**Hand-over after the visit to the robot-vacuum customer**

Their robot leaves a strip of dust along walls and in corners, because its side brush stays under the body. They want an extending side-brush gearmotor module: it turns the brush, reaches out on command and parks again. They will take 1,000,000 a year and replace a faulty module whole.

**Performance**
- Brush centre moves out by at least 50 mm. It sweeps both out and parked, and keeps either place without power.
- At 12 V: at least 250 rpm sweeping, 0.2 N m stalled, 2.9 W running.
- Out, the brush is held with at least 0.4 N, yet gives way to furniture below 1.5 N. Parked, it survives a 10 N outward tug.
- 1,000 hours of sweeping in dust, hair and damp, with no lubrication by the user.

**Fit**
- Parked, within 105 x 70 mm in plan and 60 mm high, loose lead excluded. At most 110 g without the brush.
- Three M3 posts in the robot, 49.9, 35.7 and 68.6 mm apart.
- Their brush has a 5 mm square socket and one central M2 screw.
- Five-way plug, 1.5 mm pitch, contacts good for 1 A.
- The robot offers one reversible 12 V motor channel with pulse-width control, a 3.3 V supply and one logic input. It must know when the brush is parked. It cuts a stalled motor within a second.
- Household emission limits, CISPR 14-1.

**Cost and our shop**
They expect US$4.50 ex works. We are a plastics moulder that assembles small drives. Our moulds open straight, without slides. Assembly is by hand, and the line can turn a part-built module over only once.

The designer's answer:

**Two motions from one motor channel**

The brush must turn, move 50 mm, stay put without power and give way to a chair leg, all from one reversible channel. A second motor would need a second driver. One as heavy as the first, 37 g, would also lift a 94 g module to 131 g, over the 110 g limit, and it works against the US$4.50. So one motor does both jobs. Four load cases matter: a stalled brush, an arm snapping back off an obstacle, a tug on the parked arm, and the push that parks it.

**An arm that folds under the motor**

A slide with 50 mm of stroke and 30 mm left in its guides needs 80 mm rails. It also leaves a 50 mm slot open to hair, and the brush drive would have to telescope. A swinging arm needs one round joint. With the brush 56 mm from the pivot, a 60 degree swing moves it 2 x 56 x sin 30° = 56 mm.

The motor could ride at the arm's tip, but then its leads flex at every swing and its 37 g hits the furniture. It stays in the housing, shaft down, and the arm parks beneath it. The arm's root rises to 15.8 mm and the motor drum's underside is at 17.4 mm, so 1.6 mm remains; the locating hook beside the drum leaves 0.8 mm.

**Sweeping without pushing the arm**

Gears carry the drive along the arm: 22 teeth at the pivot, three idlers of 16, and 22 at the brush, all module 0.8. The odd number of idlers turns the brush the same way as the shaft, so the two torques on the arm cancel except for friction. With an even number the arm would feel twice the brush torque, about 0.5 N m at a stall, against a spring of 31 mN m.

**One push parks, the next frees**

A slipping clutch could move the arm in or out by the motor's direction, but it would rub whenever the brush runs. Holding 0.4 N at 56 mm takes 22 mN m; at 250 rpm that burns 0.6 W of the 2.9 W.

Instead a 4 x 8 x 8 mm roller clutch sits in the arm's hub. Forward, it runs free. Backward, it locks, and the shaft carries the arm 67 degrees to an inner stop. A wire finger on the housing runs round a heart-shaped cam on the arm. One push leaves the arm latched at 60 degrees, and the next releases it. The released arm follows the forward-turning shaft out under its spring.

The push needs about 60 mN m. A 0.4 s pulse at 4 V gives a third of the 307 mN m shaft stall torque, about 100 mN m.

**A spring soft enough for furniture**

The return spring is 0.8 mm stainless wire with 5.5 turns, at 0.236 mN m per degree. Wound 130 degrees, it gives 31 mN m, or 0.55 N at the brush. At the inner stop it gives 46 mN m; the latch and friction bring that to about 60 mN m, or 1.1 N at the brush.

When the arm slips off an obstacle it may strike the outer stop with an estimated 145 N. The stop is therefore 3.8 mm thick and the arm's lug 5.5 mm. A 10 N tug on the parked brush adds 10 x 56 / 16.6 = 34 N to the spring's 2.7 N on the finger. A rib 0.3 mm behind the finger takes that load, because the 0.7 mm wire alone would bend away.

**Motor and reduction**

The motor is a bought 32 mm brushed can, 7,200 rpm unloaded and 17.5 mN m stalled. Two gear stages would need about 4.6 to 1 each, which means 28 mm wheels at module 0.5. Three stages, 30/12, 40/14 and 42/14, give 21.4 to 1 with no wheel over 22 mm.

At 2.5 mN m running load the motor turns at 7,200 x (1 - 2.5/17.5) = 6,170 rpm, so the brush turns at 288 rpm. Stalled, with an estimated 68% reaching the brush, it gives 17.5 x 21.4 x 0.68 = 255 mN m. A slip clutch would add cost, and the robot already cuts stalls, so there is none.

**The pivot stack**

A 4 mm shaft of case-hardened 16MnCr5 is also the roller clutch's race. It runs in sintered bronze bushes in base and lid. The clutch's own plain bearings carry the arm, which saves a separate pair. The end of a push may load the clutch with 0.28 N m, and pressed straight into the plastic hub it may hold only 0.1 N m. So a smooth-shelled clutch is pressed into a steel sleeve, 9.6 mm across with a 0.8 mm wall. The sleeve is glued into the hub, and two keys in the hub stand in notches at its end. A 1.5 mm cross pin drives the arm's first gear and keeps the arm on. At stall each end presses with 307 / (2 x 3.5) = 44 N.

**Mouldings at a million a year**

Every shell is injection moulded with drafted walls and straight-opening tools. Base and lid are PA6-GF30, to hold the gear centres. The arm shells and sensor bracket are PC-ABS, and the bumper is TPU. One round and one slotted socket set each pair of shells, since two mouldings never shrink quite alike.

The wheels are moulded too, in PA6 and acetal, arranged so that unlike plastics mesh nearly everywhere; only idler on idler is nylon on nylon. The free wheels run on 2 mm steel pins, with a grease well in each hub. The 12-tooth pinion is brass, turned and hobbed, and pressed on the motor's knurl. The shaft is cold headed, then drilled, hardened and ground. The clutch's sleeve is turned from free-cutting steel and notched. Both springs are bent from 301 stainless wire, and the trim disc is blanked from aluminium. Screws, pins, bushes, clutch, magnet and plug are bought.

**Interference, sensing and leads**

A round board soldered to the motor's tabs carries the filter, with a ferrite bead in each lead; its components are not drawn. A leaf joins its underside to the can. A Hall switch beside the motor, of which only the board is drawn yet, is to see a magnet in the parked arm. Two motor leads and three sensor wires run to the plug. None enters the arm, so none flexes.

**Building it with one turn-over**

Bush, pins, gears and shaft go into the base from above. The lid follows with motor, pinion and board already fitted, then four screws from below and the sensor bracket.

The module is then turned over. The return spring's free leg is wound and dropped behind a rest on the base, and the latch's wire is screwed on. The arm's upper shell comes with the sleeve glued in and, once the glue has set, the clutch pressed into it. As it slides straight on, its slot lifts the leg off. The arm's gears, cross pin and lower shell close it with four screws. In service the brush comes off with one screw, and the module is changed whole.

**Check against the brief**

- Travel: met, 56 mm against 50.
- Sweeping and staying in both places unpowered: met by the layout; latch endurance to be tested.
- Speed: met, 288 rpm against 250. Stall torque: to be tested, 255 mN m at the estimated efficiency. Running power: to be tested; 12 V x 0.24 A = 2.9 W leaves no margin.
- Holding force: met, 0.55 N at its lowest against 0.4 N. Yielding: to be tested, about 1.1 N estimated with the brush free. A stalled brush adds (307 - 255) / 56 = 0.9 N through gear friction, which breaks the 1.5 N limit until the robot cuts the motor. This stays open: the arm's gears must lose less, or the customer must allow that second.
- 10 N tug: to be tested; the finger should slip at 12 to 15 N. Its reach must be gauged to 0.1 mm for this.
- Parked signal: to be tested; the Hall switch must be chosen to suit the estimated 15 mT.
- Parked size: met, about 92 x 58 mm of 105 x 70, and 55 mm high of 60 with the leads over the motor. Mass: met, 94 g estimated of 110.
- Posts, brush drive and plug: met; the three posts leave the base's fourth ear free. The 1.46 A stall exceeds the contacts' 1 A, so the robot's cut-off is essential.
- 1,000 hours and CISPR 14-1: to be tested.
- US$4.50: not costed; parts, moulding and labour must be priced before release. The single motor, moulded gears and missing slip clutch serve it; the roller clutch's steel sleeve adds cost.

The weakest spot is the roller clutch. Its rating of 0.34 N m is only a fifth above the 0.28 N m that the end of a push may bring, and it counts on a stiff seat. The sleeve's wall is thin, so parking on command must be tested. The brush cannot run backward to shed hair. A bump that drives the arm fully in also parks it, though the switch reports this. The robot must then push again to free it, which the customer has yet to confirm. Apart from the felt at the spindle, only overlapping rims keep dust out of the pivot. The blow on the outer stop also needs testing.

design.py (build123d, millimetres) builds the pieces and their assembly, and ends with product, the parts list, where each made piece names the folder of its shop programs. Its other words: bodies: what moves as one, the first standing still; joins: how the copies of a body hold; joints: a tree, each at 0 in the pose drawn; holds_by: the pair that keeps a setting, or hand, or load; stops: copies that meet at the end of a range; loops: pins that close a linkage; couples: gears, screws, belts and cables; springs: their two ends; cables: drawn only; order: each copy with the way it comes from, and how far; show: about six seconds of the product at work; stands: false if it is held, hung or bolted down; mounted: what a wall, door or bench holds; bends: pressed aside as the other moves; part_of: the larger machine; yearly: how many are made in a year; spec: the ratings, loads, sizes and flows of such a product; drives: what moves each axis; tools: tool points with their payload. Part 1 of 2:

FILE: design.py
"""Extending side-brush gearmotor module of a robot vacuum. The pivot is the z axis; the arm stands swung out."""
import functools
import math

from build123d import *


# ---- Axes
MOTOR_AT = (-36.4, 0)
MOTOR_TURN = 8.5  # the motor's tabs and screws against the y axis
ARM_ANGLE = 237
SWING, OVERTRAVEL = 60, 7  # inward to the latch, where the arm lies under the motor, and on to the stop
DRAFT, SHUT_OFF = 0.6, 3  # of walls, and of the steps in a mould's parting
INSIDE_R = 0.6  # half a wall, in the shells' inside corners
SLOT_PLAY = 0.4  # a slotted seat is this much longer than wide, as two shells never shrink quite alike

# ---- Gears, 20 degrees: 30/12 x 40/14 x 42/14 = 21.4 to 1, and 1 to 1 along the arm
# Three idlers turn the brush the shaft's way, so that its drag puts no torque on the arm
MODULE, ARM_MODULE, PRESSURE_ANGLE, BACKLASH, SHIFT, END_PLAY = 0.5, 0.8, 20, 0.1, 0.3, 0.3
PINION_TEETH, FIRST_TEETH, SECOND_TEETH, PIVOT_TEETH = 12, (30, 14), (40, 14), 42
ARM_TEETH, IDLER_TEETH, IDLERS = 22, 16, 3
PINION_Z = (23.2, 27.2)
FIRST_Z = (21, 24.5, 27.1)  # foot of the small wheel, foot and top of the large one
SECOND_Z = (21.2, 24.1, 31.4)  # foot and top of the large wheel, top of the small one
PIVOT_GEAR_Z = (22, 26.5, 31.3)  # foot of the hub, foot and top of the teeth
ARM_GEAR_Z, IDLER_HUB_Z, SECOND_HUB_Z, GEAR_HUB_D = (8.4, 12), (7.8, 11.5), 22.4, 5.2
INPUT_HUB_D, INPUT_HUB_Z, INPUT_WEB_Z = 10, 4.1, (6.8, 8.2)
PIN_D, PIN_PRESS_D, PIN_SEAT_D, PIN_RUN_D = 2, 1.98, 2.1, 2.1  # each pin is pressed to the floor of a seat in one shell, and steadied by the other
FIRST_PIN, SECOND_PIN, IDLER_PIN, SPINDLE_PIN = (18.6, 10), (19.4, 14), (6, 8), (7.1, 6)  # foot, length
WELL_OF_GREASE = (3, 0.6)  # across, deep: round the pin in each free wheel's hub
SECOND_BEARING = 160.4  # direction of the second gear from the pivot
TIP_ROOM = 0.6  # between the first gear's teeth and the lid


def polar(r, angle, about=(0, 0)):
    return (about[0] + r * math.cos(math.radians(angle)), about[1] + r * math.sin(math.radians(angle)))


def bearing(a, b):
    return math.degrees(math.atan2(b[1] - a[1], b[0] - a[0]))


def centres(teeth_a, teeth_b, module=MODULE):
    return module * (teeth_a + teeth_b) / 2


def corner(a, ra, b, rb):
    """The point ra from a and rb from b, on the right of the line from a to b."""
    span = math.dist(a, b)
    return polar(ra, bearing(a, b) - math.degrees(math.acos((ra * ra + span * span - rb * rb) / (2 * ra * span))), a)


PIVOT = (0, 0)
SECOND_AT = polar(centres(SECOND_TEETH[1], PIVOT_TEETH), SECOND_BEARING)
FIRST_AT = corner(MOTOR_AT, centres(PINION_TEETH, FIRST_TEETH[0]), SECOND_AT, centres(FIRST_TEETH[1], SECOND_TEETH[0]))
END_SPAN = centres(ARM_TEETH, IDLER_TEETH, ARM_MODULE)
IDLER_X = [END_SPAN + k * centres(IDLER_TEETH, IDLER_TEETH, ARM_MODULE) for k in range(IDLERS)]
REACH = IDLER_X[-1] + END_SPAN  # 56 from the pivot to the brush
TIP = (REACH, 0)

# ---- Gearbox
BOX_WALL, BOX_SKIN = 1.4, 1.2
DRUM_Z, BOX_Z, SEAM_Z, BOSS_Z, LID_Z, CUP_Z = 17.4, 19.6, 26, 31.3, 33.2, 38
BOX_FLOOR = BOX_Z + BOX_SKIN
BIG_LOBE_R, SMALL_LOBE_R, CUP_R, CUP_BORE_R = 13.6, 12.2, 17.6, 16.1
NECK = [(-7, -7.9), (-13.6, -7.9), (-27.8, -14.9), (-31, -8), (-31, 8), (-18, 8), (-9, 4)]
CUP_FLOOR_Z, MOTOR_Z = 28, 29.5
CUP_SLOTS, CUP_SLOT_W, CUP_SLOT_Z = (-113, 122), 3.6, 31.5
PIVOT_BOSS_D, PIVOT_BOSS_Z, PIN_BOSS_D, PIN_BOSS_Z = 6.9, 40, 4.5, 35.2
LID_RELIEF, LID_NOTCH, GATE_MARK = (-96, -33), polar(17.3, 23), (7, 4.4)
FRONT_SCREW, SIDE_SCREW, REAR_SCREW, CUP_SCREW = BOX_SCREWS = [(-12.3, -9.1), (15.6, -1.2), (-3.9, 15.9), (-33.3, 23.6)]
BOSS_FOOT_Z, BOX_SCREW_Z, LID_BOSS_D, BASE_BOSS_D = 23, 24, 4.9, 5.9
REAR_WEB = 3  # the lid's rear boss is drawn out this far, into the wall between the lobes
SCREW_D, SCREW_L, PILOT_D, CLEAR_D, HEAD_ROOM_D = 2, 7, 1.7, 2.3, 4.2
SPIGOTS, SPIGOT_D, SPIGOT_H = (FRONT_SCREW, REAR_SCREW), 3.6, 0.8  # they set the lid on the base, the front one in a round socket, the rear one in a slot
PIVOT_EAR, FRONT_EAR, END_EAR, FLAT_EAR = (8.7, 17.1), (-25.9, -18.9), (-57.2, -1.8), (-39.8, 31)
EAR_HOLE_D, EAR_POCKET_D, EAR_PLATE = 4, 6.4, 1.6  # the host's M3 screws and posts
FRONT_EAR_R, FRONT_EAR_Z, FRONT_EAR_GAP = 4.2, (23.8, 30.9), (186, 266)
END_EAR_Z, END_EAR_RIB = (20, 23.2), 1  # underside of its plate, top of its ribs: a screw's head lies between the ribs, over the arm's path
EJECTOR_MARK = (-37.2, 27.4)
TRAY_R, TRAY_Z, TRAY_ARC, SKIRT_Z, SKIRT_END = 25.6, 23, (50, 140), 11.6, 122
TRAY_STEP, TRAY_STEP_IN, LEDGE_Z = 103, 1.2, 21  # from this angle on, the rim stands back on a ledge
TRAY_SIDE = [(18.2, 15), (18.2, 11.8), (16.6, 11.2), (14.6, 6.6), (11, 4.5)]
TRAY_RIBS = [((16, 18), (10.5, 7.5)), ((3.6, 24.6), (2.4, 18.3)), ((2.3, 18.6), (3.8, 12.6)), ((-7.2, 23.8), (-4.8, 18.2))]
HOOK, HOOK_W, PEG, PEG_D, POST_Z = ((-20.6, -10.6), (-19.7, -16.5)), 4, (-16, -14.4), 2.4, 16.6
FRONT_EAR_STEP = [(-31.2, -15), (-31.2, -24), (-17, -24), (-17, -9)]  # lands of the parting round the front ear and the peg
PEG_STEP = [(-20, -9), (-20, -19.5), (-14, -19.5), (-14, -8)]
WIRE_CLIP, SHELF_RIB = (-26.2, 17.4), ((-41.2, 27), (-41.8, 15.8))

# ---- Pivot
SHAFT_D, SHAFT_TOP_D = 4, 2  # h6, the roller clutch's race
SHAFT_Z, SHAFT_COLLAR_Z, SHAFT_COLLAR_D = (3, 38.8), (21, PIVOT_GEAR_Z[0]), 6
SHAFT_KNURL_Z, SHAFT_NECK_Z = (23, 31), 31.6  # a knurl holds the pivot gear
CROSS_PIN_D, CROSS_PIN_L, CROSS_PIN_Z = 1.5, 10, 5  # it drives the input gear and carries the arm
BIG_BUSH, SMALL_BUSH, SPINDLE_BUSH = (4, 6, 3), (2, 4, 3), (8, 11, 3)  # bore, outside, length; each is pressed against a shoulder
BUSH_PLAY, BUSH_PRESS = 0.03, 0.04  # the bores are sold that much over, for h6 shafts
BASE_BUSH_Z, LID_BUSH_Z, TIP_BUSH_Z, SPINDLE_BUSH_Z = 18, 35.3, 10.5, 5.3
CLUTCH, CLUTCH_Z = (SHAFT_D, 8, 8), 8.6  # HFL0408 roller clutch; its two plain bearings are the arm's pivot
CLUTCH_PRESS, SLEEVE_D, SLEEVE_NOTCH = 0.012, 9.6, (2, 1.5)  # it is pressed into a steel sleeve, whose two notches (across, deep) take keys in the hub
SLEEVE_PLAY, SLEEVE_RIBS, RIB_D = 0.02, 6, 2  # straight ribs in a drafted seat centre the sleeve, and glue fills the room between them
HUB_D, HUB_Z, BUSH_BOSS_D, ARM_END_PLAY = 11.6, 17.2, 8.4, 0.2
RING_R, RING_Z, THRUST_T = (10.6, 11.8), 19.1, 0.5
RING_LUGS, ROUND_LUG, LUG_R, LUG_Z = (-60, -99), -124, 13, 18.4
STOP_LUG, STOP_R, STOP_Z, STOP_WALLS = (56, 79), (12.1, 15.2), (16.2, 19), (-30, 95)  # the lug runs between two walls of the base
# Return spring, 0.236 mN m a degree: 31 mN m swung out, 45 latched, 46 and 960 MPa at the inner stop
WIRE_D, COIL_R, COIL_TURNS, COIL_PITCH, COIL_Z = 0.8, 8.3, 5.5, 0.85, 14.4
LEG_BEND_R, LEG_L, SPRING_ANGLE, PRELOAD = 1.2, (3.2, 3.5), 73, 130
WELL_Z, ARBOR_R = (12.5, 13.6), (6.3, 7.3)  # floor of the spring's well in the arm
PASSING_GAP = 0.25  # between the base's underside features and the lifted arm
ARBOR_Z = WELL_Z[1] + PASSING_GAP  # the arbor carries the spring's lowest turn too, and the wire cannot pass under it
REST_GAP, REST_ARC = 0.35, 24  # the wound spring waits on a rest in the base, until the arm's slot lifts its leg off by this gap

# ---- Push-push latch: a wire finger on the base runs round a heart cam on the arm, and holds it with 2.7 N
LATCH_POST, LATCH_POST_D, LATCH_POST_Z, LATCH_SCREW_L = polar(21, 97), 4, 14.6, 5
LATCH_WIRE_D, LATCH_COIL_R, LATCH_TURNS, LATCH_PITCH, LATCH_BEND_R = 0.7, 2.45, 4.25, 0.9, 1
LATCH_L, LATCH_TAIL, LATCH_Z = 13.2, 6, (16.2, 19.1)  # post to finger; tail; the finger's foot and the long leg's height
LATCH_REST_R = 13.9  # the free finger from the pivot; the cam works with 0.6 more or less
LATCH_FINGER = corner(LATCH_POST, LATCH_L, PIVOT, LATCH_REST_R)
LATCH_HEADING = bearing(LATCH_POST, LATCH_FINGER) + math.degrees(math.asin(LATCH_COIL_R / LATCH_L))
LATCH_TAIL_HEADING = LATCH_HEADING - 360 * LATCH_TURNS + 180
LATCH_COIL_Z = LATCH_Z[1] - LATCH_TURNS * LATCH_PITCH
HEART_R, HEART_Z, NOTCH, LANE, HORN = 16.6, 18, 1.5, 0.95, 0.4  # a square V between two horns, and a tooth that stands a lane off it
HEART_NOSE, HEART_FLANK = (12.7, -34), (16.2, -18)  # radius, angle from the tooth
LATCHED_FINGER = corner(LATCH_POST, LATCH_L, PIVOT, HEART_R)
BACKING_L, BACKING_GAP = 3, 0.3  # a rib this far behind the latched finger takes the load when the tucked arm is pulled out

# ---- Arm: x runs from the pivot to the brush
ARM_WALL, ARM_SKIN = 1.3, 1.2
ARM_Z, SHOULDER_Z, BLADE_Z, PLATEAU_Z = 4, 12.5, 15, 15.8
ARM_FLOOR = ARM_Z + ARM_SKIN
TIP_R, BLADE_SIDE_R, BLADE_SIDE_FROM, BLADE_CHAMFER, BLADE_BLEND = 17.3, 110, 82, 3.7, 2
ROOT_R, ROOT_SIDE_R, ROOT_SIDE_FROM, ROOT_CORNER_R, ROOT_CHAMFER = 15.4, 55, 115, 9, 1.5
PLATEAU_AT, PLATEAU_R = (5.5, -1.2), 24.2
BLADE_SIDE_AT = polar(TIP_R - BLADE_SIDE_R, BLADE_SIDE_FROM, TIP)
ROOT_SIDE_AT = polar(ROOT_R - ROOT_SIDE_R, ROOT_SIDE_FROM)
ROOT_CORNER_AT = corner(ROOT_SIDE_AT, ROOT_SIDE_R - ROOT_CORNER_R, PLATEAU_AT, PLATEAU_R - ROOT_CORNER_R)
TAB_X, TAB_Z = (32.6, 38), 14.6
TRIM_D, DISC_D, TRIM_T, DISC_T = 21, 18.5, 1, 0.5
RING_PEG_AT, RING_PEG, RING_PEG_HOLE_D = (0, 9.9), (1, 0.5), 2  # the ring is gated on a peg (across, long), whose stub hangs free in a hole of the cover
GATE_POCKET = (14, 0.4, 1.4)  # degrees, deep, high: in the cover's wall, for the stub of the floor's gate
COLLAR_R = (15.4, 16.8)
BUMPER_Z, BUMPER_OUT, BUMPER_X, BUMPER_END, BUMPER_SLOT_Z = (4.4, 11.6), 1.6, (0, 61), 62, 6.4
ARM_SCREWS, ARM_SCREW_Z, ARM_BOSS_Z, ARM_BOSS_D = [(6, 12.3), (8, -10.6), (30, -12), (68.6, 0)], 6.1, 7.3, 4.5
SLOTTED_SOCKET, ROUND_SOCKET = ARM_SCREWS[2:]  # two bosses stand in sockets, which set the floor in the cover
SUMP_D, SUMP_Z = 11.6, SHAFT_Z[0] - 0.3  # room for the cross pin
SPINDLE_D, SQUARE, SQUARE_Z = 7.94, 5, (0.1, 3.1)  # 5 mm square drive of the brush
SEAL_BORE, SEAL_D, SEAL_T, SEAL_Z = 7.6, 13.7, 1, 3.5  # the felt only wipes the spindle, and the brush's hub shuts it in
INSERT = (2, 3, 4)  # thread, outside, length: for the brush's screw
MAGNET_AT, MAGNET_D, MAGNET_Z = (52.5, -12.6), 4, (10.1, 13.1)  # about 15 mT at the Hall switch when tucked

# ---- Motor, 500 class: z from its front face
CAN_D, CAN_L, CAN_WALL, MOTOR_L, MOTOR_PILOT, MOTOR_HOLES = 32, 16.5, 0.8, 19.5, (6.2, 1.9), 22
MOTOR_SHAFT_D, MOTOR_SHAFT_Z, CAP_BOSS = 2, (-9, 22.8), (7.7, 23)
MOTOR_KNURL_D = 2.012
CAP_NOTCHES, CAP_NICKS = (-6, 102, 174, 282), (131, 311)
TAB_R, TAB_W, TAB_T, TAB_FOLD = 9.4, 1.8, 0.3, 4.8  # the tabs are folded down on their lands once the board is on
TAB_LAND_AT, TAB_LAND = (-3.3, TAB_R - 0.3), (5, 6)
EARTH_R, EARTH_W, EARTH_T, EARTH_PRESS = (9.6, 12.7), 2, 0.15, 0.2  # a leaf from the can presses on the board's underside
BOARD_D, BOARD_FLATS, BOARD_T, BOARD_HOLE_D, TAB_HOLE_D, DOT_HOLE = 30, 28.6, 1.2, 8.2, 5, ((2.9, 11.7), 3.2)
BOARD_Z = MOTOR_Z + MOTOR_L
WIRE_PADS = [(9.7, 5.5), (9.7, -4.9)]

# ---- Position sensor and plug
BRACKET_Z, BRACKET_FLOOR, SHELF_Z = 16.5, 17.5, (20.6, 21.8)  # 1.5 over the tucked arm, whose tip can lift by 0.5
BRACKET_SCREW, BRACKET_PEG, BRACKET_END = (-44.2, 24.6), (-53.9, 19.6), (-53.8, 14.4)
SENSOR_AT, SENSOR_TURN, SENSOR_SIZE, SENSOR_T = (-49.8, 18), 42, (10.4, 5), 1
SENSOR_PADS = [(1.5, 0.6), (2.8, 0.6), (4.1, 0.6)]  # signal, ground, supply
PLUG_AT, PLUG_TURN, PLUG_PITCH, PLUG_H = (-2.5, 35.3, 4), 140, 1.5, 5  # JST ZHR-5
LEAD_D = 0.9


# ---- Features that many pieces share
def rod(d, z0, z1, at=PIVOT, mode=Mode.ADD):
    """A plain round between two heights."""
    with Locations((*at, (z0 + z1) / 2)):
        Cylinder(d / 2, abs(z1 - z0), mode=mode)


def boss(d, z0, z1, at=PIVOT, mode=Mode.ADD, draft=DRAFT):
    """A drafted round, d across at z0, that narrows toward z1."""
    radii = (d / 2, d / 2 - abs(z1 - z0) * math.tan(math.radians(draft)))
    with Locations((*at, (z0 + z1) / 2)):
        Cone(*(radii if z1 > z0 else radii[::-1]), abs(z1 - z0), mode=mode)


def seat(d, z0, z1, at=PIVOT, lead=0.3):
    """A hole with a lead-in at its mouth, z0."""
    rod(d, z0, z1, at, Mode.SUBTRACT)
    boss(d + 2 * lead, z0, z0 + math.copysign(lead, z1 - z0), at, Mode.SUBTRACT, 45)


def pilot(z0, z1, at):
    """The drafted pilot hole of a tapping screw, with its mouth at z0."""
    boss(PILOT_D + 0.06, z0, z1, at, Mode.SUBTRACT)
    boss(SCREW_D + 0.1, z0, z0 + math.copysign(0.3, z1 - z0), at, Mode.SUBTRACT, 45)


def bush_seat(size, z0, way, at=PIVOT):
    """The press seat of a bush, with its mouth at z0."""
    seat(size[1] - BUSH_PRESS, z0, z0 + way * size[2], at, 0.2)


def drawn(sketch, z0, z1, lean=DRAFT):
    """The sketch extruded from z0, narrowing toward z1."""
    floor = Plane(origin=(0, 0, z0), z_dir=(0, 0, math.copysign(1, z1 - z0)))
    solids = extrude(Pos(0, 0, z0) * sketch, abs(z1 - z0), dir=floor.z_dir, mode=Mode.PRIVATE).solids()
    return [solid.draft(solid.faces().filter_by(lambda f: abs(f.normal_at().Z) < 0.5), floor, lean) if lean else solid for solid in solids]


def pad(sketch, z0, z1, draft=DRAFT, mode=Mode.ADD):
    add(drawn(sketch, z0, z1, draft), mode=mode)


def polygon(points):
    with BuildSketch() as plan:
        with BuildLine():
            Polyline(*points, close=True)
        make_face()
    return plan.sketch


def strip(a, b, width, round_ends=False):
    with BuildSketch() as plan:
        with Locations(Location(((a[0] + b[0]) / 2, (a[1] + b[1]) / 2), bearing(a, b))):
            SlotCenterToCenter(math.dist(a, b), width) if round_ends else Rectangle(math.dist(a, b), width)
    return plan.sketch


def sector(r0, r1, a0, a1, about=PIVOT):
    with BuildSketch() as plan:
        with BuildLine():
            for r in (r0, r1):
                CenterArc(about, r, a0, a1 - a0)
            for a in (a0, a1):
                Line(polar(r0, a, about), polar(r1, a, about))
        make_face()
    return plan.sketch


def oblong(d, at, toward):
    """A round that is drawn out by the slot's play, toward a point."""
    return strip(*(polar(side * SLOT_PLAY / 2, bearing(at, toward), at) for side in (-1, 1)), d, True)


def slotted_seat(d, z0, z1, at, toward, lead=0.3):
    """A seat that holds only across the line to a point, with a lead-in at its mouth, z0."""
    pad(oblong(d, at, toward), z0, z1, 0, Mode.SUBTRACT)
    pad(oblong(d + 2 * lead, at, toward), z0, z0 + math.copysign(lead, z1 - z0), 45, Mode.SUBTRACT)


def round_room(d, z0, z1, at=PIVOT):
    """A drafted pocket with its mouth at z0 and a rounded corner at its floor."""
    with BuildPart() as room:
        boss(d, z0, z1, at)
        fillet(edges_at(room, z1), INSIDE_R)
    add(room.part, mode=Mode.SUBTRACT)


def turned(profile, at=PIVOT, mode=Mode.ADD):
    """A profile of (radius, z) revolved about an upright axis."""
    with BuildSketch(Plane(origin=(*at, 0), x_dir=(1, 0, 0), z_dir=(0, -1, 0))) as section:
        add(polygon(profile))
    revolve(section.sketch, Axis((*at, 0), (0, 0, 1)), mode=mode)


def ring(r0, r1, z0, z1, at=PIVOT, mode=Mode.ADD):
    """A drafted ring that thins from z0 toward z1."""
    lean = abs(z1 - z0) * math.tan(math.radians(DRAFT))
    turned([(r0, z0), (r1, z0), (r1 - lean, z1), (r0 + lean, z1)], at, mode)


def edges_at(part, z):
    return part.edges().filter_by(lambda e: abs(e.bounding_box().min.Z - z) < 1e-3 and abs(e.bounding_box().max.Z - z) < 1e-3)


@functools.cache
def teeth(count, shift=0.0, module=MODULE):
    """An involute wheel with rounded roots and a tooth on +x."""
    pitch_r, pressure = module * count / 2, math.radians(PRESSURE_ANGLE)
    base_r, tip_r, root_r = pitch_r * math.cos(pressure), pitch_r + module * (1 + shift), pitch_r - module * (1.25 - shift)
    thick = module * (math.pi / 2 + 2 * shift * math.tan(pressure) - BACKLASH / MODULE / 2)

    def half(r):
        roll = math.acos(min(base_r / r, 1))
        return math.degrees(thick / (2 * pitch_r) + math.tan(pressure) - pressure - math.tan(roll) + roll)

    foot_r = max(base_r, root_r + 0.3 * module)
    flank = (foot_r, 0.6 * foot_r + 0.4 * tip_r, tip_r)
    with BuildSketch() as plan:
        with BuildLine():
            for k in range(count):
                a, step = 360 * k / count, 360 / count
                for side in (-1, 1):
                    ThreePointArc(*[polar(r, a + side * half(r)) for r in flank])
                Line(polar(tip_r, a - half(tip_r)), polar(tip_r, a + half(tip_r)))
                ThreePointArc(polar(foot_r, a + half(foot_r)), polar(root_r, a + step / 2), polar(foot_r, a + step - half(foot_r)))
        make_face()
    return plan.sketch


def meshed(driver_at, driver_teeth, driver_turn, at, count):
    """The angle at which a wheel's teeth stand in its driver's gaps."""
    line = bearing(driver_at, at)
    return line + 180 + 180 / count - (driver_turn - line) * driver_teeth / count


# ---- Gearbox
@functools.cache
def lobes(inset=0.0):
    """Plan of the two gear chambers and their neck to the motor."""
    with BuildSketch() as plan:
        add(polygon(NECK))
        if inset:
            offset(amount=-inset, kind=Kind.INTERSECTION)
        Circle(BIG_LOBE_R - inset)
        with Locations(SECOND_AT):
            Circle(SMALL_LOBE_R - inset)
        fillet(plan.vertices().filter_by(lambda v: v.X > -16 and abs(v.Y) > 1), 1.5 + inset)
    return plan.sketch


@functools.cache
def cup_boss_plan():
    with BuildSketch() as plan:
        with Locations(CUP_SCREW):
            Circle(LID_BOSS_D / 2)
        way = bearing(MOTOR_AT, CUP_SCREW)
        add(polygon([polar(LID_BOSS_D / 2, way + 80, CUP_SCREW), polar(CUP_R - 1, way + 13, MOTOR_AT), polar(CUP_R - 1, way - 13, MOTOR_AT), polar(LID_BOSS_D / 2, way - 80, CUP_SCREW)]))
    return plan.sketch


def cup_boss_pocket():
    # cores out the web between the cup and its screw
    way = bearing(MOTOR_AT, CUP_SCREW)
    return strip(polar(CUP_R + 1.7, way - 3.5, MOTOR_AT), polar(CUP_R + 1.7, way + 3.5, MOTOR_AT), 2.8, True)


def motor_screws():
    return [polar(MOTOR_HOLES / 2, MOTOR_TURN + side, MOTOR_AT) for side in (90, -90)]


@functools.cache
def make_gearbox_lid():
    ceiling = LID_Z - BOX_SKIN
    with BuildPart() as chamber:
        with BuildSketch() as plan:
            add(lobes(BOX_WALL))
            for at, r in ((MOTOR_AT, CUP_R - 0.1), (LID_NOTCH, 5.5)):
                with Locations(at):
                    Circle(r, mode=Mode.SUBTRACT)
            fillet(plan.vertices().filter_by(lambda v: v.X < SECOND_AT[0] - 5 or (v.X > 5 and v.Y > 1)), INSIDE_R + 0.2)
        pad(plan.sketch, SEAM_Z, ceiling)
        fillet(edges_at(chamber, ceiling), INSIDE_R)
        with BuildSketch() as under_cup:
            add(lobes(BOX_WALL))
            add(strip(MOTOR_AT, SECOND_AT, 2 * CUP_R), mode=Mode.INTERSECT)
        pad(under_cup.sketch, SEAM_Z, CUP_FLOOR_Z)
    with BuildPart() as lid:
        pad(lobes(), SEAM_Z, LID_Z)
        fillet(edges_at(lid, LID_Z).filter_by(lambda e: math.dist(tuple(e.center())[:2], MOTOR_AT) > CUP_R - 1), 0.9)
        pad(sector(BIG_LOBE_R - 0.45, BIG_LOBE_R + 2, *LID_RELIEF), LID_Z + 0.1, SEAM_Z - 0.1, mode=Mode.SUBTRACT)
        boss(9, LID_Z + 0.1, SEAM_Z - 0.1, LID_NOTCH, Mode.SUBTRACT)
        # motor cup, and its pilot into the base
        boss(2 * CUP_R, SEAM_Z, CUP_Z, MOTOR_AT)
        boss(2 * CUP_BORE_R - 0.2, SEAM_Z, SEAM_Z - 1, MOTOR_AT, draft=8)
        for at in (FRONT_SCREW, SIDE_SCREW):
            boss(LID_BOSS_D, SEAM_Z, BOSS_Z, at)
        pad(strip(REAR_SCREW, polar(REAR_WEB, -90, REAR_SCREW), LID_BOSS_D, True), SEAM_Z, BOSS_Z)
        pad(cup_boss_plan(), SEAM_Z, BOSS_Z)
        for at in SPIGOTS:
            boss(SPIGOT_D, SEAM_Z, SEAM_Z - SPIGOT_H, at)
        boss(PIVOT_BOSS_D, LID_Z, PIVOT_BOSS_Z, draft=2.5)
        fillet(edges_at(lid, PIVOT_BOSS_Z), 0.6)
        boss(PIN_BOSS_D, LID_Z, PIN_BOSS_Z, SECOND_AT, draft=3)
        fillet(edges_at(lid, PIN_BOSS_Z), 0.6)
        fillet(edges_at(lid, LID_Z).filter_by(lambda edge: edge.is_closed), 0.3)
        ring(0.4, 1.8, LID_Z, LID_Z - 0.25, GATE_MARK, Mode.SUBTRACT)
        # rooms
        add(chamber.part, mode=Mode.SUBTRACT)
        pad(lobes(BOX_WALL - 0.3), SEAM_Z, SEAM_Z - 2, 0, Mode.SUBTRACT)
        round_room(2 * CUP_BORE_R - 2.2, SEAM_Z - 1, CUP_FLOOR_Z, MOTOR_AT)
        boss(MODULE * (FIRST_TEETH[0] + 2 - 2 * SHIFT) + 2 * TIP_ROOM, SEAM_Z - 1, CUP_FLOOR_Z, FIRST_AT, Mode.SUBTRACT)
        round_room(2 * CUP_BORE_R + 0.2, CUP_Z, MOTOR_Z, MOTOR_AT)
        boss(2 * CUP_BORE_R + 0.8, CUP_Z, CUP_Z - 0.4, MOTOR_AT, Mode.SUBTRACT, 45)
        pad(cup_boss_pocket(), SEAM_Z, BOSS_Z - BOX_SKIN, mode=Mode.SUBTRACT)
        for way in CUP_SLOTS:
            pad(strip(polar(15, way, MOTOR_AT), polar(19, way, MOTOR_AT), CUP_SLOT_W), CUP_Z, CUP_SLOT_Z, 1.5, Mode.SUBTRACT)
        # motor face: 6.2 pilot, two M2.5 holes 22 apart
        seat(MOTOR_PILOT[0] + 0.1, MOTOR_Z, CUP_FLOOR_Z, MOTOR_AT)
        for at in motor_screws():
            rod(2.8, MOTOR_Z, CUP_FLOOR_Z, at, Mode.SUBTRACT)
        # seats of the gear pins and the pivot shaft
        rod(4.2, CUP_FLOOR_Z, FIRST_Z[2] + END_PLAY, FIRST_AT)
        seat(PIN_SEAT_D, FIRST_Z[2] + END_PLAY, MOTOR_Z, FIRST_AT, 0.2)
        rod(4.2, ceiling, SECOND_Z[2] + END_PLAY, SECOND_AT)
        seat(PIN_SEAT_D, SECOND_Z[2] + END_PLAY, PIN_BOSS_Z - BOX_SKIN, SECOND_AT)
        boss(SHAFT_D + 0.5, ceiling, LID_BUSH_Z, mode=Mode.SUBTRACT)
        bush_seat(SMALL_BUSH, LID_BUSH_Z, 1)
        seat(SHAFT_TOP_D + 0.3, PIVOT_BOSS_Z, LID_BUSH_Z, lead=0.2)
        for at in BOX_SCREWS:
            pilot(SEAM_Z - SPIGOT_H * (at in SPIGOTS), BOSS_Z, at)
            rod(SCREW_D + 0.1, BOSS_Z, BOSS_Z - 0.6, at, Mode.SUBTRACT)
    return lid.part


@functools.cache
def tray_plan(inset=0.0):
    """The ribbed tray behind the chambers."""
    with BuildSketch() as plan:
        with BuildLine():
            CenterArc(PIVOT, TRAY_R, TRAY_ARC[0], TRAY_ARC[1] - TRAY_ARC[0])
            Polyline(polar(TRAY_R, TRAY_ARC[0]), *TRAY_SIDE, (0, 4), (-21, 8), polar(TRAY_R, TRAY_ARC[1]))
        make_face()
        if inset:
            offset(amount=-inset, kind=Kind.INTERSECTION)
    return plan.sketch


def ledge_plan():
    with BuildSketch() as plan:
        add(sector(TRAY_R - TRAY_STEP_IN, TRAY_R + 1, TRAY_STEP, TRAY_ARC[1] + 2))
        chamfer(plan.vertices().sort_by_distance(Vector(*polar(TRAY_R - TRAY_STEP_IN, TRAY_STEP)))[0], TRAY_STEP_IN)
    return plan.sketch


@functools.cache
def flat_ear_plan():
    with BuildSketch() as plan:
        with Locations(FLAT_EAR):
            Circle(3.9)
        add(polygon([polar(3.9, 52, FLAT_EAR), FLAT_EAR, polar(3.9, 215, FLAT_EAR), (-40.9, 27), (-42, 21), (-42.4, 15.6), (-29.8, 15.6), (-28.1, 25.9)]))
    return plan.sketch


@functools.cache
def front_ear_plan():
    with BuildSketch() as plan:
        with Locations(FRONT_EAR):
            Circle(FRONT_EAR_R)
        add(polygon([(-31, -16), polar(FRONT_EAR_R, 200, FRONT_EAR), polar(FRONT_EAR_R, 35, FRONT_EAR), (-25.6, -12.6)]))
    return plan.sketch


@functools.cache
def peg_shelf_plan():
    with BuildSketch() as plan:
        with Locations(PEG):
            Circle(PEG_D / 2 + 0.05)
        add(polygon([(PEG[0] + 1.2, PEG[1]), (-14.2, -8), (-19, -9.6), (-18.4, PEG[1])]))
    return plan.sketch


@functools.cache
def end_ear_plan():
    half = [(5.2, EAR_POCKET_D / 2 + END_EAR_RIB + 0.05), (-0.2, EAR_POCKET_D / 2 + END_EAR_RIB + 0.05), (-2.3, 1.9)]
    return polygon([(END_EAR[0] + x, END_EAR[1] + y) for x, y in (*half, (-3, 0), *((x, -y) for x, y in half[::-1]))])


@functools.cache
def bracket_plan(inset=0.0):
    """Outline of the sensor bracket and of the shelf that roofs it."""
    with BuildSketch() as plan:
        for at, r in ((BRACKET_SCREW, 3.6), (BRACKET_PEG, 1.7), (BRACKET_END, 3)):
            with Locations(at):
                Circle(r)
        add(polygon([(-56.2, 16), (-52.8, 20.8), (-47.2, 25.6), (-41.6, 23), (-42, 15), (-51, 9), (-54.5, 12)]))
        if inset:
            offset(amount=-inset)
    return plan.sketch


def sensor_place():
    return Location((*SENSOR_AT, 0), (0, 0, SENSOR_TURN))


@functools.cache
def parting_steps():
    """Where the base's parting leaves the seam and steps down to a shelf or a low ear; every step widens upward."""
    land = 0.05
    with BuildSketch() as ledge:
        add(ledge_plan())
        add(tray_plan(-land), mode=Mode.INTERSECT)
    with BuildPart() as steps:
        for plan, z in ((tray_plan(-land), TRAY_Z), (ledge.sketch, LEDGE_Z), (bracket_plan(), SHELF_Z[1]), (end_ear_plan(), END_EAR_Z[0] + EAR_PLATE),
                        (polygon(FRONT_EAR_STEP), FRONT_EAR_Z[0]), (polygon(PEG_STEP), BOX_FLOOR), (strip(*HOOK, HOOK_W + land, True), BOX_Z)):
            pad(plan, z, SEAM_Z + 1, -SHUT_OFF)
    return steps.part


@functools.cache
def make_gearbox_base():
    drum_floor, end_ear_top = DRUM_Z + BOX_SKIN, END_EAR_Z[0] + EAR_PLATE
    with BuildPart() as ears:  # what rises beside the lid
        with BuildSketch() as plan:
            with Locations(PIVOT_EAR):
                Circle(4.5)
            add(polygon([polar(4.5, 145, PIVOT_EAR), (1.6, 13), (9, 9), polar(4.5, -25, PIVOT_EAR)]))
        pad(plan.sketch, BOX_Z, BOSS_Z)
        pad(front_ear_plan(), *FRONT_EAR_Z)
        gap = [polar(1, sum(FRONT_EAR_GAP) / 2, FRONT_EAR), *(polar(12, way, FRONT_EAR) for way in FRONT_EAR_GAP)]
        pad(polygon(gap), FRONT_EAR_Z[1], FRONT_EAR_Z[0] + EAR_PLATE, 10, Mode.SUBTRACT)
        pad(lobes(-0.1), SEAM_Z, BOSS_Z + 1, 0, Mode.SUBTRACT)
        rod(2 * CUP_R + 0.2, SEAM_Z, BOSS_Z + 1, MOTOR_AT, Mode.SUBTRACT)
    with BuildPart() as skirt:
        pad(tray_plan(), TRAY_Z, SKIRT_Z)
        pad(tray_plan(BOX_SKIN - 0.1), SKIRT_Z, BOX_Z, mode=Mode.SUBTRACT)
        pad(polygon([(25, TRAY_SIDE[1][1] + 0.1), (0, 12), polar(32, SKIRT_END), (-32, 27), (-32, -5), (25, -5)]), SKIRT_Z - 1, BOX_Z, mode=Mode.SUBTRACT)
        pad(tray_plan(BOX_SKIN - 0.1), TRAY_Z, BOX_FLOOR, mode=Mode.SUBTRACT)
    with BuildPart() as shelves:
        pad(tray_plan(0.1), BOX_Z, SEAM_Z + 1)
        add(parting_steps())
    with BuildPart() as over_shelves:  # where the core reaches down to a shelf, the wall is drafted the other way
        pad(lobes(-0.08), BOX_Z, SEAM_Z)
        boss(2 * CUP_R + 0.16, BOX_Z, SEAM_Z, MOTOR_AT)
        boss(BASE_BOSS_D + 0.16, BOX_Z, SEAM_Z, FRONT_SCREW)
        add(shelves.part, mode=Mode.INTERSECT)
    with BuildPart() as chamber:
        pad(lobes(BOX_WALL), SEAM_Z, BOX_FLOOR)
        fillet(edges_at(chamber, BOX_FLOOR), INSIDE_R)
        boss(BASE_BOSS_D + 0.1, BOX_FLOOR, SEAM_Z, FRONT_SCREW, Mode.SUBTRACT)
    with BuildPart() as base:
        add(skirt.part)
        for a, b in TRAY_RIBS:
            pad(strip(a, b, 0.9), BOX_FLOOR, TRAY_Z - 0.3)
        pad(sector(TRAY_R - TRAY_STEP_IN - 1.1, TRAY_R - 1, TRAY_STEP - 3, TRAY_ARC[1]), BOX_FLOOR, TRAY_Z)
        pad(ledge_plan(), TRAY_Z + 0.1, LEDGE_Z, mode=Mode.SUBTRACT)
        pad(lobes(), SEAM_Z, BOX_Z)
        boss(2 * CUP_R, SEAM_Z, DRUM_Z, MOTOR_AT)
        add(over_shelves.part)
        add(ears.part)
        pad(flat_ear_plan(), SEAM_Z, SEAM_Z - EAR_PLATE)
        ring(1.3, 1.6, SEAM_Z, SEAM_Z - 0.1, EJECTOR_MARK, Mode.SUBTRACT)
        pad(end_ear_plan(), end_ear_top, END_EAR_Z[0])
        for side in (-1, 1):
            y = END_EAR[1] + side * (EAR_POCKET_D + END_EAR_RIB) / 2
            rib = strip((END_EAR[0] + 5, y), (END_EAR[0] - 0.1, y), END_EAR_RIB)
            pad(rib, end_ear_top, END_EAR_Z[1])
            pad(rib, END_EAR_Z[0], DRUM_Z)
        pad(bracket_plan(), SHELF_Z[1], SHELF_Z[0])
        boss(LID_BOSS_D - 0.5, SHELF_Z[1], SEAM_Z, BRACKET_SCREW)
        add(Solid.extrude((Pos(0, 0, SHELF_Z[0]) * strip(*SHELF_RIB, 2)).face(), (0.1, 0, SEAM_Z - SHELF_Z[0])))
        # screw bosses, and the guards beside the outer one
        boss(BASE_BOSS_D, SEAM_Z, BOX_Z, FRONT_SCREW)
        boss(BASE_BOSS_D + 0.2, BOX_Z, SEAM_Z, REAR_SCREW)
        for at in (SIDE_SCREW, CUP_SCREW):
            boss(BASE_BOSS_D, SEAM_Z, BOSS_FOOT_Z, at)
        for side, reach in ((-1, 16.6), (1, 15.2)):
            y = SIDE_SCREW[1] + side * 2.75
            pad(strip((12.6, y), (reach - 0.5, y), 1, True), SEAM_Z, BOX_FLOOR)
        pad(strip((BIG_LOBE_R - BOX_WALL, SIDE_SCREW[1]), SIDE_SCREW, LID_BOSS_D), SEAM_Z, BOSS_FOOT_Z)
        # locating hook and peg at the front, wire clip at the back
        pad(strip(*HOOK, HOOK_W, True), BOX_Z, POST_Z)
        way, length = bearing(*HOOK), math.dist(*HOOK)
        for side in (-90, 90):
            root = polar(HOOK_W / 2 - 0.5, way + side, HOOK[0])
            with BuildSketch(Plane(origin=(*root, BOX_Z), x_dir=(*polar(1, way), 0), z_dir=(*polar(1, way - 90), 0))) as gusset:
                add(polygon([(-0.4, 0), (length, 0), (2.6, 3), (-0.4, 3)]))
            extrude(gusset.sketch, 0.45, both=True)
        pad(strip(polar(3.2, way, HOOK[0]), HOOK[1], HOOK_W - 2, True), BOX_Z, POST_Z + 1, mode=Mode.SUBTRACT)
        pad(peg_shelf_plan(), BOX_FLOOR, BOX_Z)
        boss(PEG_D, BOX_Z, POST_Z, PEG)
        with BuildSketch() as clip:
            add(strip(polar(CUP_R - 0.6, bearing(MOTOR_AT, WIRE_CLIP), MOTOR_AT), WIRE_CLIP, 4.4))
            with Locations(WIRE_CLIP):
                Circle(2.2)
                Circle(1.3, mode=Mode.SUBTRACT)
            add(strip(WIRE_CLIP, polar(3, 20, WIRE_CLIP), 1), mode=Mode.SUBTRACT)
        pad(clip.sketch, SEAM_Z, SEAM_Z - 2, 0)
        # rooms
        add(chamber.part, mode=Mode.SUBTRACT)
        round_room(2 * CUP_BORE_R, SEAM_Z, drum_floor, MOTOR_AT)
        # under the pivot: bush boss, spring arbor, dust lip with the spring's rest, and the two stop walls
        boss(BUSH_BOSS_D, BOX_Z, HUB_Z + ARM_END_PLAY)
        ring(*ARBOR_R, BOX_Z, ARBOR_Z)
        lip_r = (RING_R[0] - 1.1, RING_R[0] - 0.2)
        ring(*lip_r, BOX_Z, ARBOR_Z)
        rest = SPRING_ANGLE + math.degrees((WIRE_D / 2 + REST_GAP - LEG_BEND_R) / lip_r[1])
        pad(sector(lip_r[0] - 0.5, lip_r[1] + 0.5, rest + REST_ARC, rest + 360), ARBOR_Z, RING_Z - 1.3, mode=Mode.SUBTRACT)
        inner = STOP_LUG[0] - SWING - OVERTRAVEL
        pad(sector(STOP_R[0], BIG_LOBE_R - 0.1, STOP_WALLS[0], inner), BOX_Z, STOP_Z[0])
        pad(sector(*STOP_R, STOP_LUG[1], STOP_WALLS[1]), BOX_Z, STOP_Z[0])
        chamfer(edges_at(base, STOP_Z[0]).filter_by(lambda edge: edge.center().Y > STOP_R[0] - 1), 0.4)
        seat(BIG_BUSH[1] - BUSH_PRESS, BOX_FLOOR, BASE_BUSH_Z)
        rod(SHAFT_D + 0.5, BASE_BUSH_Z, HUB_Z, mode=Mode.SUBTRACT)
        bend, leg = fixed_leg()
        boss(3, BOX_FLOOR, BOX_FLOOR + 3, leg)
        rod(WIRE_D + 0.2, BOX_Z, BOX_FLOOR + 3, leg, Mode.SUBTRACT)
        pad(strip(bend, leg, WIRE_D + 0.4, True), BOX_Z, BOX_Z + 0.7, 0, Mode.SUBTRACT)
        # post of the latch's coil, the fork for its tail and the rib behind its finger
        boss(LATCH_POST_D + 0.1, BOX_Z, LATCH_POST_Z, LATCH_POST)
        pilot(LATCH_POST_Z, LATCH_POST_Z + LATCH_SCREW_L + 0.5, LATCH_POST)
        tail = [latch_tail(LATCH_TAIL - back) for back in (2, 0.4)]
        pad(strip(*tail, 2.8), BOX_Z, LATCH_POST_Z - 0.2)
        pad(strip(latch_tail(3), latch_tail(LATCH_TAIL + 0.5), LATCH_WIRE_D + 0.1), LATCH_POST_Z - 0.2, LATCH_COIL_Z + 0.5, mode=Mode.SUBTRACT)
        pull = bearing(LATCH_POST, LATCHED_FINGER)
        backing = polar((LATCH_WIRE_D + BOX_WALL) / 2 + BACKING_GAP, pull, LATCHED_FINGER)
        pad(strip(*(polar(BACKING_L / 2, pull + side, backing) for side in (-90, 90)), BOX_WALL, True), BOX_Z, HEART_Z + PASSING_GAP)
        # bar that grips the sensor's wires in the bracket's notch
        x = SENSOR_PADS[1][0]
        pad(sensor_place() * strip((x - 1.8, 3.4), (x + 1.8, 3.4), 1), SHELF_Z[0], BRACKET_FLOOR + SENSOR_T + LEAD_D - 0.1)
        # press seats of the gear pins
        boss(4.6, drum_floor, FIRST_Z[0] - 0.05, FIRST_AT)
        seat(PIN_PRESS_D, FIRST_Z[0] - 0.05, FIRST_PIN[0], FIRST_AT, 0.2)
        boss(4.6, BOX_FLOOR, SECOND_HUB_Z - 0.05, SECOND_AT)
        boss(3.8, BOX_Z, SECOND_PIN[0] - 0.9, SECOND_AT)
        seat(PIN_PRESS_D, SECOND_HUB_Z - 0.05, SECOND_PIN[0], SECOND_AT, 0.2)
        # holes
        for at in BOX_SCREWS:
            rod(CLEAR_D, SEAM_Z, BOX_SCREW_Z, at, Mode.SUBTRACT)
            boss(HEAD_ROOM_D, BOX_Z if at in (FRONT_SCREW, REAR_SCREW) else BOSS_FOOT_Z, BOX_SCREW_Z, at, Mode.SUBTRACT)
        socket = (SPIGOT_D + 0.06, SEAM_Z, SEAM_Z - SPIGOT_H - 0.1)
        seat(*socket, FRONT_SCREW)
        slotted_seat(*socket, REAR_SCREW, FRONT_SCREW)
        pilot(SHELF_Z[0], SEAM_Z, BRACKET_SCREW)
        seat(1.5, *SHELF_Z, BRACKET_PEG, 0.15)
        boss(EAR_POCKET_D, BOSS_Z, SEAM_Z + 1.3, PIVOT_EAR, Mode.SUBTRACT)
        boss(EAR_POCKET_D, BOX_Z, SEAM_Z + 1.3 - EAR_PLATE, PIVOT_EAR, Mode.SUBTRACT)
        rod(EAR_HOLE_D, SEAM_Z - 1, SEAM_Z + 2, PIVOT_EAR, Mode.SUBTRACT)
        boss(EAR_POCKET_D, FRONT_EAR_Z[1], FRONT_EAR_Z[0] + EAR_PLATE, FRONT_EAR, Mode.SUBTRACT)
        rod(EAR_HOLE_D - 0.4, FRONT_EAR_Z[0], SEAM_Z, FRONT_EAR, Mode.SUBTRACT)
        rod(EAR_HOLE_D - 0.4, END_EAR_Z[0], end_ear_top, END_EAR, Mode.SUBTRACT)
        rod(EAR_HOLE_D + 0.3, SEAM_Z, SEAM_Z - EAR_PLATE, FLAT_EAR, Mode.SUBTRACT)
    return base.part


# ---- Arm
@functools.cache
def blade_plan(inset=0.0):
    side_end = 109
    with BuildSketch() as plan:
        with BuildLine():
            CenterArc(TIP, TIP_R, -90, 90 + BLADE_SIDE_FROM)
            CenterArc(BLADE_SIDE_AT, BLADE_SIDE_R, BLADE_SIDE_FROM, side_end - BLADE_SIDE_FROM)
            Polyline(polar(BLADE_SIDE_R, side_end, BLADE_SIDE_AT), (7, -12), (22, -TIP_R), (REACH, -TIP_R))
        make_face()
        if inset:
            offset(amount=-inset, kind=Kind.INTERSECTION)
    return plan.sketch


def root_side():
    """The three arcs of the root's outer side: centre, radius, from, to."""
    to_side, to_front = bearing(ROOT_SIDE_AT, ROOT_CORNER_AT), bearing(PLATEAU_AT, ROOT_CORNER_AT)
    front_end = -math.degrees(math.asin((ROOT_R + PLATEAU_AT[1]) / PLATEAU_R))
    return [(ROOT_SIDE_AT, ROOT_SIDE_R, to_side, ROOT_SIDE_FROM), (ROOT_CORNER_AT, ROOT_CORNER_R, to_front, to_side), (PLATEAU_AT, PLATEAU_R, front_end, to_front)]


@functools.cache
def root_plan(inset=0.0):
    with BuildSketch() as plan:
        with BuildLine():
            CenterArc(PIVOT, ROOT_R, ROOT_SIDE_FROM, 270 - ROOT_SIDE_FROM)
            for at, r, a0, a1 in root_side():
                CenterArc(at, r, a0, a1 - a0)
            Line((0, -ROOT_R), polar(PLATEAU_R, root_side()[2][2], PLATEAU_AT))
        make_face()
        if inset:
            offset(amount=-inset, kind=Kind.INTERSECTION)
    return plan.sketch


def root_room_plan(inset):
    with BuildSketch() as plan:
        add(root_plan(inset))
        fillet(plan.vertices().sort_by(Axis.X)[-1], 2)
    return plan.sketch


@functools.cache
def arm_plan(inset=0.0):
    with BuildSketch() as plan:
        add(blade_plan(inset))
        add(root_plan(inset))
    return plan.sketch


def crowned(plan, inset, shoulder_z, top_z, slope):
    """One half of the arm: a drafted wall under a chamfer."""
    with BuildPart() as half:
        pad(plan(inset), ARM_Z, shoulder_z)
        pad(half.faces().sort_by(Axis.Z)[-1].moved(Pos(0, 0, -shoulder_z)), shoulder_z, top_z, math.degrees(math.atan(slope)))
    return half.part


def bumper_span(margin=0.0):
    """The stretch of the outer wall that the bumper's web passes under."""
    x0, x1 = BUMPER_X[0] + margin, BUMPER_X[1] - margin
    return polygon([(x0, 11), (x1, 11), (x1, 25), (x0, 25)])


def fixed_leg():
    """Where the return spring's coil ends, and where its upright leg stands in the base."""
    angle = SPRING_ANGLE + 360 * COIL_TURNS
    bend = polar(COIL_R, angle)
    return bend, polar(LEG_BEND_R, angle + 90, bend)


def moving_leg(along):
    """A point of the return spring's lower leg, which points outward."""
    return polar(COIL_R + LEG_BEND_R + along, SPRING_ANGLE, polar(LEG_BEND_R, SPRING_ANGLE - 90))


def latch_tail(along):
    return polar(along, LATCH_TAIL_HEADING, polar(LATCH_COIL_R, LATCH_TAIL_HEADING + 90, LATCH_POST))


def in_arm(point):
    return polar(math.hypot(*point), bearing(PIVOT, point) - ARM_ANGLE)


def leg_slot_plan(lead=0.0):
    """The slot in the stop lug that takes the spring's leg, which bears on its outer flank."""
    play = 0.4
    ends = [in_arm(polar(play / 2, SPRING_ANGLE - 90, moving_leg(along))) for along in (0.4 - lead, LEG_L[0] + 0.5 + lead)]
    return strip(*ends, WIRE_D + play + 0.1 + 2 * lead)


def heart_plan():
    """Heart and tooth. The first push takes the finger up the flank and drops it on the tooth, from which it falls into the notch;
    the second drops it off the inner horn, and it leaves under the heart."""
    outer, inner, point = HEART_R + NOTCH + HORN, HEART_R - NOTCH - HORN, LANE * math.sqrt(2) - NOTCH
    with BuildSketch() as heart:
        with BuildLine():
            ThreePointArc(polar(*HEART_NOSE), polar(*HEART_FLANK), (outer, -1))
            Polyline((outer, -1), (outer, 0), (outer - HORN, 0), (HEART_R, -NOTCH), (inner + HORN, 0), (inner, 0), (inner - 0.4, -1.5), polar(*HEART_NOSE))
        make_face()
        add(polygon([(HEART_R + x, point + y) for x, y in ((0, 0), (1, 1), (1, 2.2), (-1, 2.2), (-1, 1))]))
        fillet(heart.vertices(), 0.15)
    tooth = bearing(PIVOT, LATCHED_FINGER) + math.degrees((NOTCH - LATCH_WIRE_D / math.sqrt(2)) / HEART_R)
    return Rot(0, 0, tooth + SWING - ARM_ANGLE) * heart.sketch

@functools.cache
def make_arm_cover():
    blade_slope, root_slope = BLADE_CHAMFER / (BLADE_Z - SHOULDER_Z), ROOT_CHAMFER / (PLATEAU_Z - SHOULDER_Z)
    ceiling, trim_ceiling = BLADE_Z - ARM_SKIN, BLADE_Z - TRIM_T - 1
    with BuildPart() as plateau:
        add(crowned(root_plan, 0, SHOULDER_Z, PLATEAU_Z, root_slope))
        fillet(edges_at(plateau, PLATEAU_Z), 0.3)
    with BuildPart() as blade:
        add(crowned(blade_plan, 0, SHOULDER_Z, BLADE_Z, blade_slope))
        fillet(edges_at(blade, BLADE_Z), BLADE_BLEND)
    with BuildPart() as blade_room:
        add(crowned(blade_plan, ARM_WALL, SHOULDER_Z - 0.6, ceiling, blade_slope))
        fillet(edges_at(blade_room, SHOULDER_Z - 0.6) + edges_at(blade_room, ceiling), INSIDE_R)
    with BuildPart() as root_room:
        add(crowned(root_room_plan, ARM_WALL, SHOULDER_Z - 0.3, PLATEAU_Z - ARM_SKIN, root_slope))
        fillet(edges_at(root_room, SHOULDER_Z - 0.3) + edges_at(root_room, PLATEAU_Z - ARM_SKIN), INSIDE_R)
    with BuildPart() as magnet_boss:
        boss(MAGNET_D + 2.2, ceiling, MAGNET_Z[0], MAGNET_AT)
        add(crowned(blade_plan, ARM_WALL / 2, SHOULDER_Z - 0.3, BLADE_Z, blade_slope), mode=Mode.INTERSECT)
    with BuildPart() as slot:
        pad(bumper_span(), ARM_Z, BUMPER_SLOT_Z, 0)
    with BuildPart() as sleeve_seat:
        sleeve_top = CLUTCH_Z + CLUTCH[2]
        boss(SLEEVE_D + 0.3, CLUTCH_Z, sleeve_top)
        for k in range(SLEEVE_RIBS):
            rod(RIB_D, CLUTCH_Z + 1, HUB_Z, polar((SLEEVE_D + SLEEVE_PLAY + RIB_D) / 2, 360 * k / SLEEVE_RIBS), Mode.SUBTRACT)
        # the keys, which stay clear of the clutch
        pad(strip((0, -SLEEVE_D), (0, SLEEVE_D), SLEEVE_NOTCH[0] - 0.1), sleeve_top, sleeve_top - SLEEVE_NOTCH[1] + 0.1, mode=Mode.SUBTRACT)
        rod(CLUTCH[1] + 0.2, CLUTCH_Z, sleeve_top)
    with BuildPart() as cover:
        add(blade.part)
        add(plateau.part)
        pad(polygon([(TAB_X[0], -TIP_R + 0.2), (TAB_X[1], -TIP_R + 0.2), (TAB_X[1], -TIP_R + 3.4), (TAB_X[0], -TIP_R + 3.4)]), SHOULDER_Z - 0.5, TAB_Z, 3)
        fillet(edges_at(cover, TAB_Z).filter_by(GeomType.LINE).sort_by(Axis.Y)[0], 0.6)
        add(blade_room.part, mode=Mode.SUBTRACT)
        add(root_room.part, mode=Mode.SUBTRACT)
        add(slot.part, mode=Mode.SUBTRACT)
        arc, deep, high = GATE_POCKET
        pad(sector(ROOT_R - ARM_WALL - 1, ROOT_R - ARM_WALL + deep, 180 - arc / 2, 180 + arc / 2), ARM_Z, ARM_Z + high, mode=Mode.SUBTRACT)
        # recess of the trim ring and disc
        rod(TRIM_D + 2, ceiling, trim_ceiling, TIP)
        rod(TRIM_D + 0.1, BLADE_Z, BLADE_Z - DISC_T, TIP, Mode.SUBTRACT)
        turned([(DISC_D / 2, BLADE_Z), (TRIM_D / 2 + 0.05, BLADE_Z), (TRIM_D / 2 + 0.05, BLADE_Z - TRIM_T), (DISC_D / 2, BLADE_Z - TRIM_T)], TIP, Mode.SUBTRACT)
        boss(RING_PEG_HOLE_D, trim_ceiling, BLADE_Z - TRIM_T, (REACH + RING_PEG_AT[0], RING_PEG_AT[1]), Mode.SUBTRACT)
        # pivot collar with its lugs
        ring(*RING_R, PLATEAU_Z, RING_Z)
        for way in RING_LUGS:
            pad(strip(polar(RING_R[1] - 0.4, way - ARM_ANGLE), polar(LUG_R - 0.7, way - ARM_ANGLE), 1.4, True), PLATEAU_Z, LUG_Z)
        boss(2.6, PLATEAU_Z, LUG_Z - 0.8, polar(LUG_R - 0.7, ROUND_LUG - ARM_ANGLE))
        # stop lug, heart cam, the spring's well and slot, and the roller clutch's hub
        pad(sector(RING_R[1] - 0.4, STOP_R[1], STOP_LUG[0] - ARM_ANGLE, STOP_LUG[1] - ARM_ANGLE), WELL_Z[0], STOP_Z[1])
        pad(heart_plan(), PLATEAU_Z, HEART_Z)
        boss(2 * RING_R[1], PLATEAU_Z - ARM_SKIN, WELL_Z[0])
        boss(2 * RING_R[0], PLATEAU_Z, WELL_Z[1], mode=Mode.SUBTRACT)
        pad(leg_slot_plan(), RING_Z, WELL_Z[1], mode=Mode.SUBTRACT)
        pad(leg_slot_plan(0.6), RING_Z, RING_Z - 1.5, 25, Mode.SUBTRACT)
        boss(HUB_D, WELL_Z[1], HUB_Z)
        boss(HUB_D, WELL_Z[0], CLUTCH_Z)
        hub_roots = [edges_at(cover, z).filter_by(GeomType.CIRCLE).sort_by(SortBy.RADIUS)[0] for z in WELL_Z]
        fillet(hub_roots, INSIDE_R)
        add(sleeve_seat.part, mode=Mode.SUBTRACT)
        boss(SLEEVE_D + 0.5, CLUTCH_Z, CLUTCH_Z + 0.3, mode=Mode.SUBTRACT, draft=45)
        rod(CLUTCH[1] - 1, CLUTCH_Z, HUB_Z, mode=Mode.SUBTRACT)
        # bosses of the pins, the output bush, the magnet and the screws
        for x in IDLER_X:
            boss(4.4, ceiling + 0.9, IDLER_HUB_Z[1] + END_PLAY, (x, 0))
            seat(PIN_PRESS_D, IDLER_HUB_Z[1] + END_PLAY, sum(IDLER_PIN), (x, 0), 0.2)
        boss(SMALL_BUSH[1] + 2.4, trim_ceiling, TIP_BUSH_Z, TIP)
        bush_seat(SMALL_BUSH, TIP_BUSH_Z, 1, TIP)
        add(magnet_boss.part)
        seat(MAGNET_D + 0.15, *MAGNET_Z, MAGNET_AT, 0.15)
        for at in ARM_SCREWS:
            boss(ARM_BOSS_D, ceiling + (0.9 if at[0] < IDLER_X[0] else 0.1), ARM_BOSS_Z, at)
            pilot(ARM_BOSS_Z, ARM_SCREW_Z + SCREW_L + 0.7, at)
    return cover.part


@functools.cache
def make_arm_floor():
    # the lower shell
    play, well_boss_d, socket_z = 0.12, HEAD_ROOM_D + 1.9, ARM_BOSS_Z + SPIGOT_H
    with BuildSketch() as rim:
        add(arm_plan(0.05))
        add(bumper_span(play), mode=Mode.INTERSECT)
    with BuildPart() as lip:
        pad(arm_plan(ARM_WALL + play), ARM_FLOOR, ARM_FLOOR + 1.2, 5)
        pad(arm_plan(ARM_WALL + play + 1.1), ARM_FLOOR, ARM_FLOOR + 1.2, 0, Mode.SUBTRACT)
        pad(bumper_span(-1), ARM_FLOOR, ARM_FLOOR + 1.2, 0, Mode.SUBTRACT)
    with BuildPart() as floor:
        pad(arm_plan(ARM_WALL + play), ARM_Z, ARM_FLOOR, 0)
        pad(rim.sketch, ARM_Z, ARM_FLOOR, 0)
        add(lip.part)
        turned([(COLLAR_R[0] - 0.7, ARM_Z), (COLLAR_R[1], ARM_Z), (COLLAR_R[1] - 0.06, 0.4), (COLLAR_R[1] - 0.4, 0), (COLLAR_R[0] + 0.3, 0), (COLLAR_R[0] + 0.05, 0.3), (COLLAR_R[0], ARM_Z - 0.7)], TIP)
        # seat of the spindle's bush over the recess of the hair seal
        boss(SEAL_D + 2.4, ARM_Z, SEAL_Z - 0.1, TIP)
        boss(SPINDLE_BUSH[1] + 2.6, ARM_FLOOR, SPINDLE_BUSH_Z + SPINDLE_BUSH[2] - 0.1, TIP)
        rod(SEAL_D + 0.2, SEAL_Z - 0.1, SEAL_Z + SEAL_T, TIP, Mode.SUBTRACT)
        seat(SPINDLE_BUSH[1] - BUSH_PRESS, SPINDLE_BUSH_Z + SPINDLE_BUSH[2] - 0.1, SPINDLE_BUSH_Z, TIP, 0.2)
        rod(SPINDLE_D + 0.6, SPINDLE_BUSH_Z, SEAL_Z, TIP, Mode.SUBTRACT)
        # sump under the pivot shaft
        boss(SUMP_D + 2 * ARM_SKIN, ARM_Z, SUMP_Z - ARM_SKIN)
        boss(SUMP_D, ARM_FLOOR, SUMP_Z, mode=Mode.SUBTRACT)
        # the idlers' pins stand in slots along the arm: the teeth load them across it
        for x in IDLER_X:
            boss(4.6, ARM_FLOOR, IDLER_HUB_Z[0] - 0.05, (x, 0))
            slotted_seat(PIN_SEAT_D, IDLER_HUB_Z[0] - 0.05, IDLER_PIN[0] - 0.5, (x, 0), ROUND_SOCKET)
        for at in ARM_SCREWS:
            if at == SLOTTED_SOCKET:
                pad(oblong(well_boss_d, at, ROUND_SOCKET), ARM_FLOOR, socket_z)
            else:
                boss(well_boss_d, ARM_FLOOR, socket_z if at == ROUND_SOCKET else ARM_BOSS_Z, at)
            boss(HEAD_ROOM_D, ARM_Z, ARM_SCREW_Z, at, Mode.SUBTRACT)
            rod(CLEAR_D, ARM_SCREW_Z, ARM_BOSS_Z, at, Mode.SUBTRACT)
        socket = (ARM_BOSS_D - 0.06, socket_z, ARM_BOSS_Z)
        seat(*socket, ROUND_SOCKET)
        slotted_seat(*socket, SLOTTED_SOCKET, ROUND_SOCKET)
    return floor.part


def bead_section(at, r, angle, half=False):
    """The bumper's section, standing on an arc of the wall."""
    mid, high = sum(BUMPER_Z) / 2, (BUMPER_Z[1] - BUMPER_Z[0]) / 2
    plane = Plane(origin=(*polar(r, angle, at), mid), x_dir=(*polar(1, angle), 0), z_dir=(*polar(1, angle - 90), 0))
    with BuildSketch(plane) as section:
        low = [(BUMPER_OUT, 0), (-0.6, 0)] if half else [(BUMPER_OUT, -high + 1), (0.6, -high), (-0.6, -high)]
        add(polygon([(-0.6, high), (0.6, high), (BUMPER_OUT, high - 1), *low]))
        fillet(section.vertices().filter_by(lambda v: v.X > BUMPER_OUT - 0.01 and abs(v.Y) > 0.1), 1.2)
    return section.sketch, plane
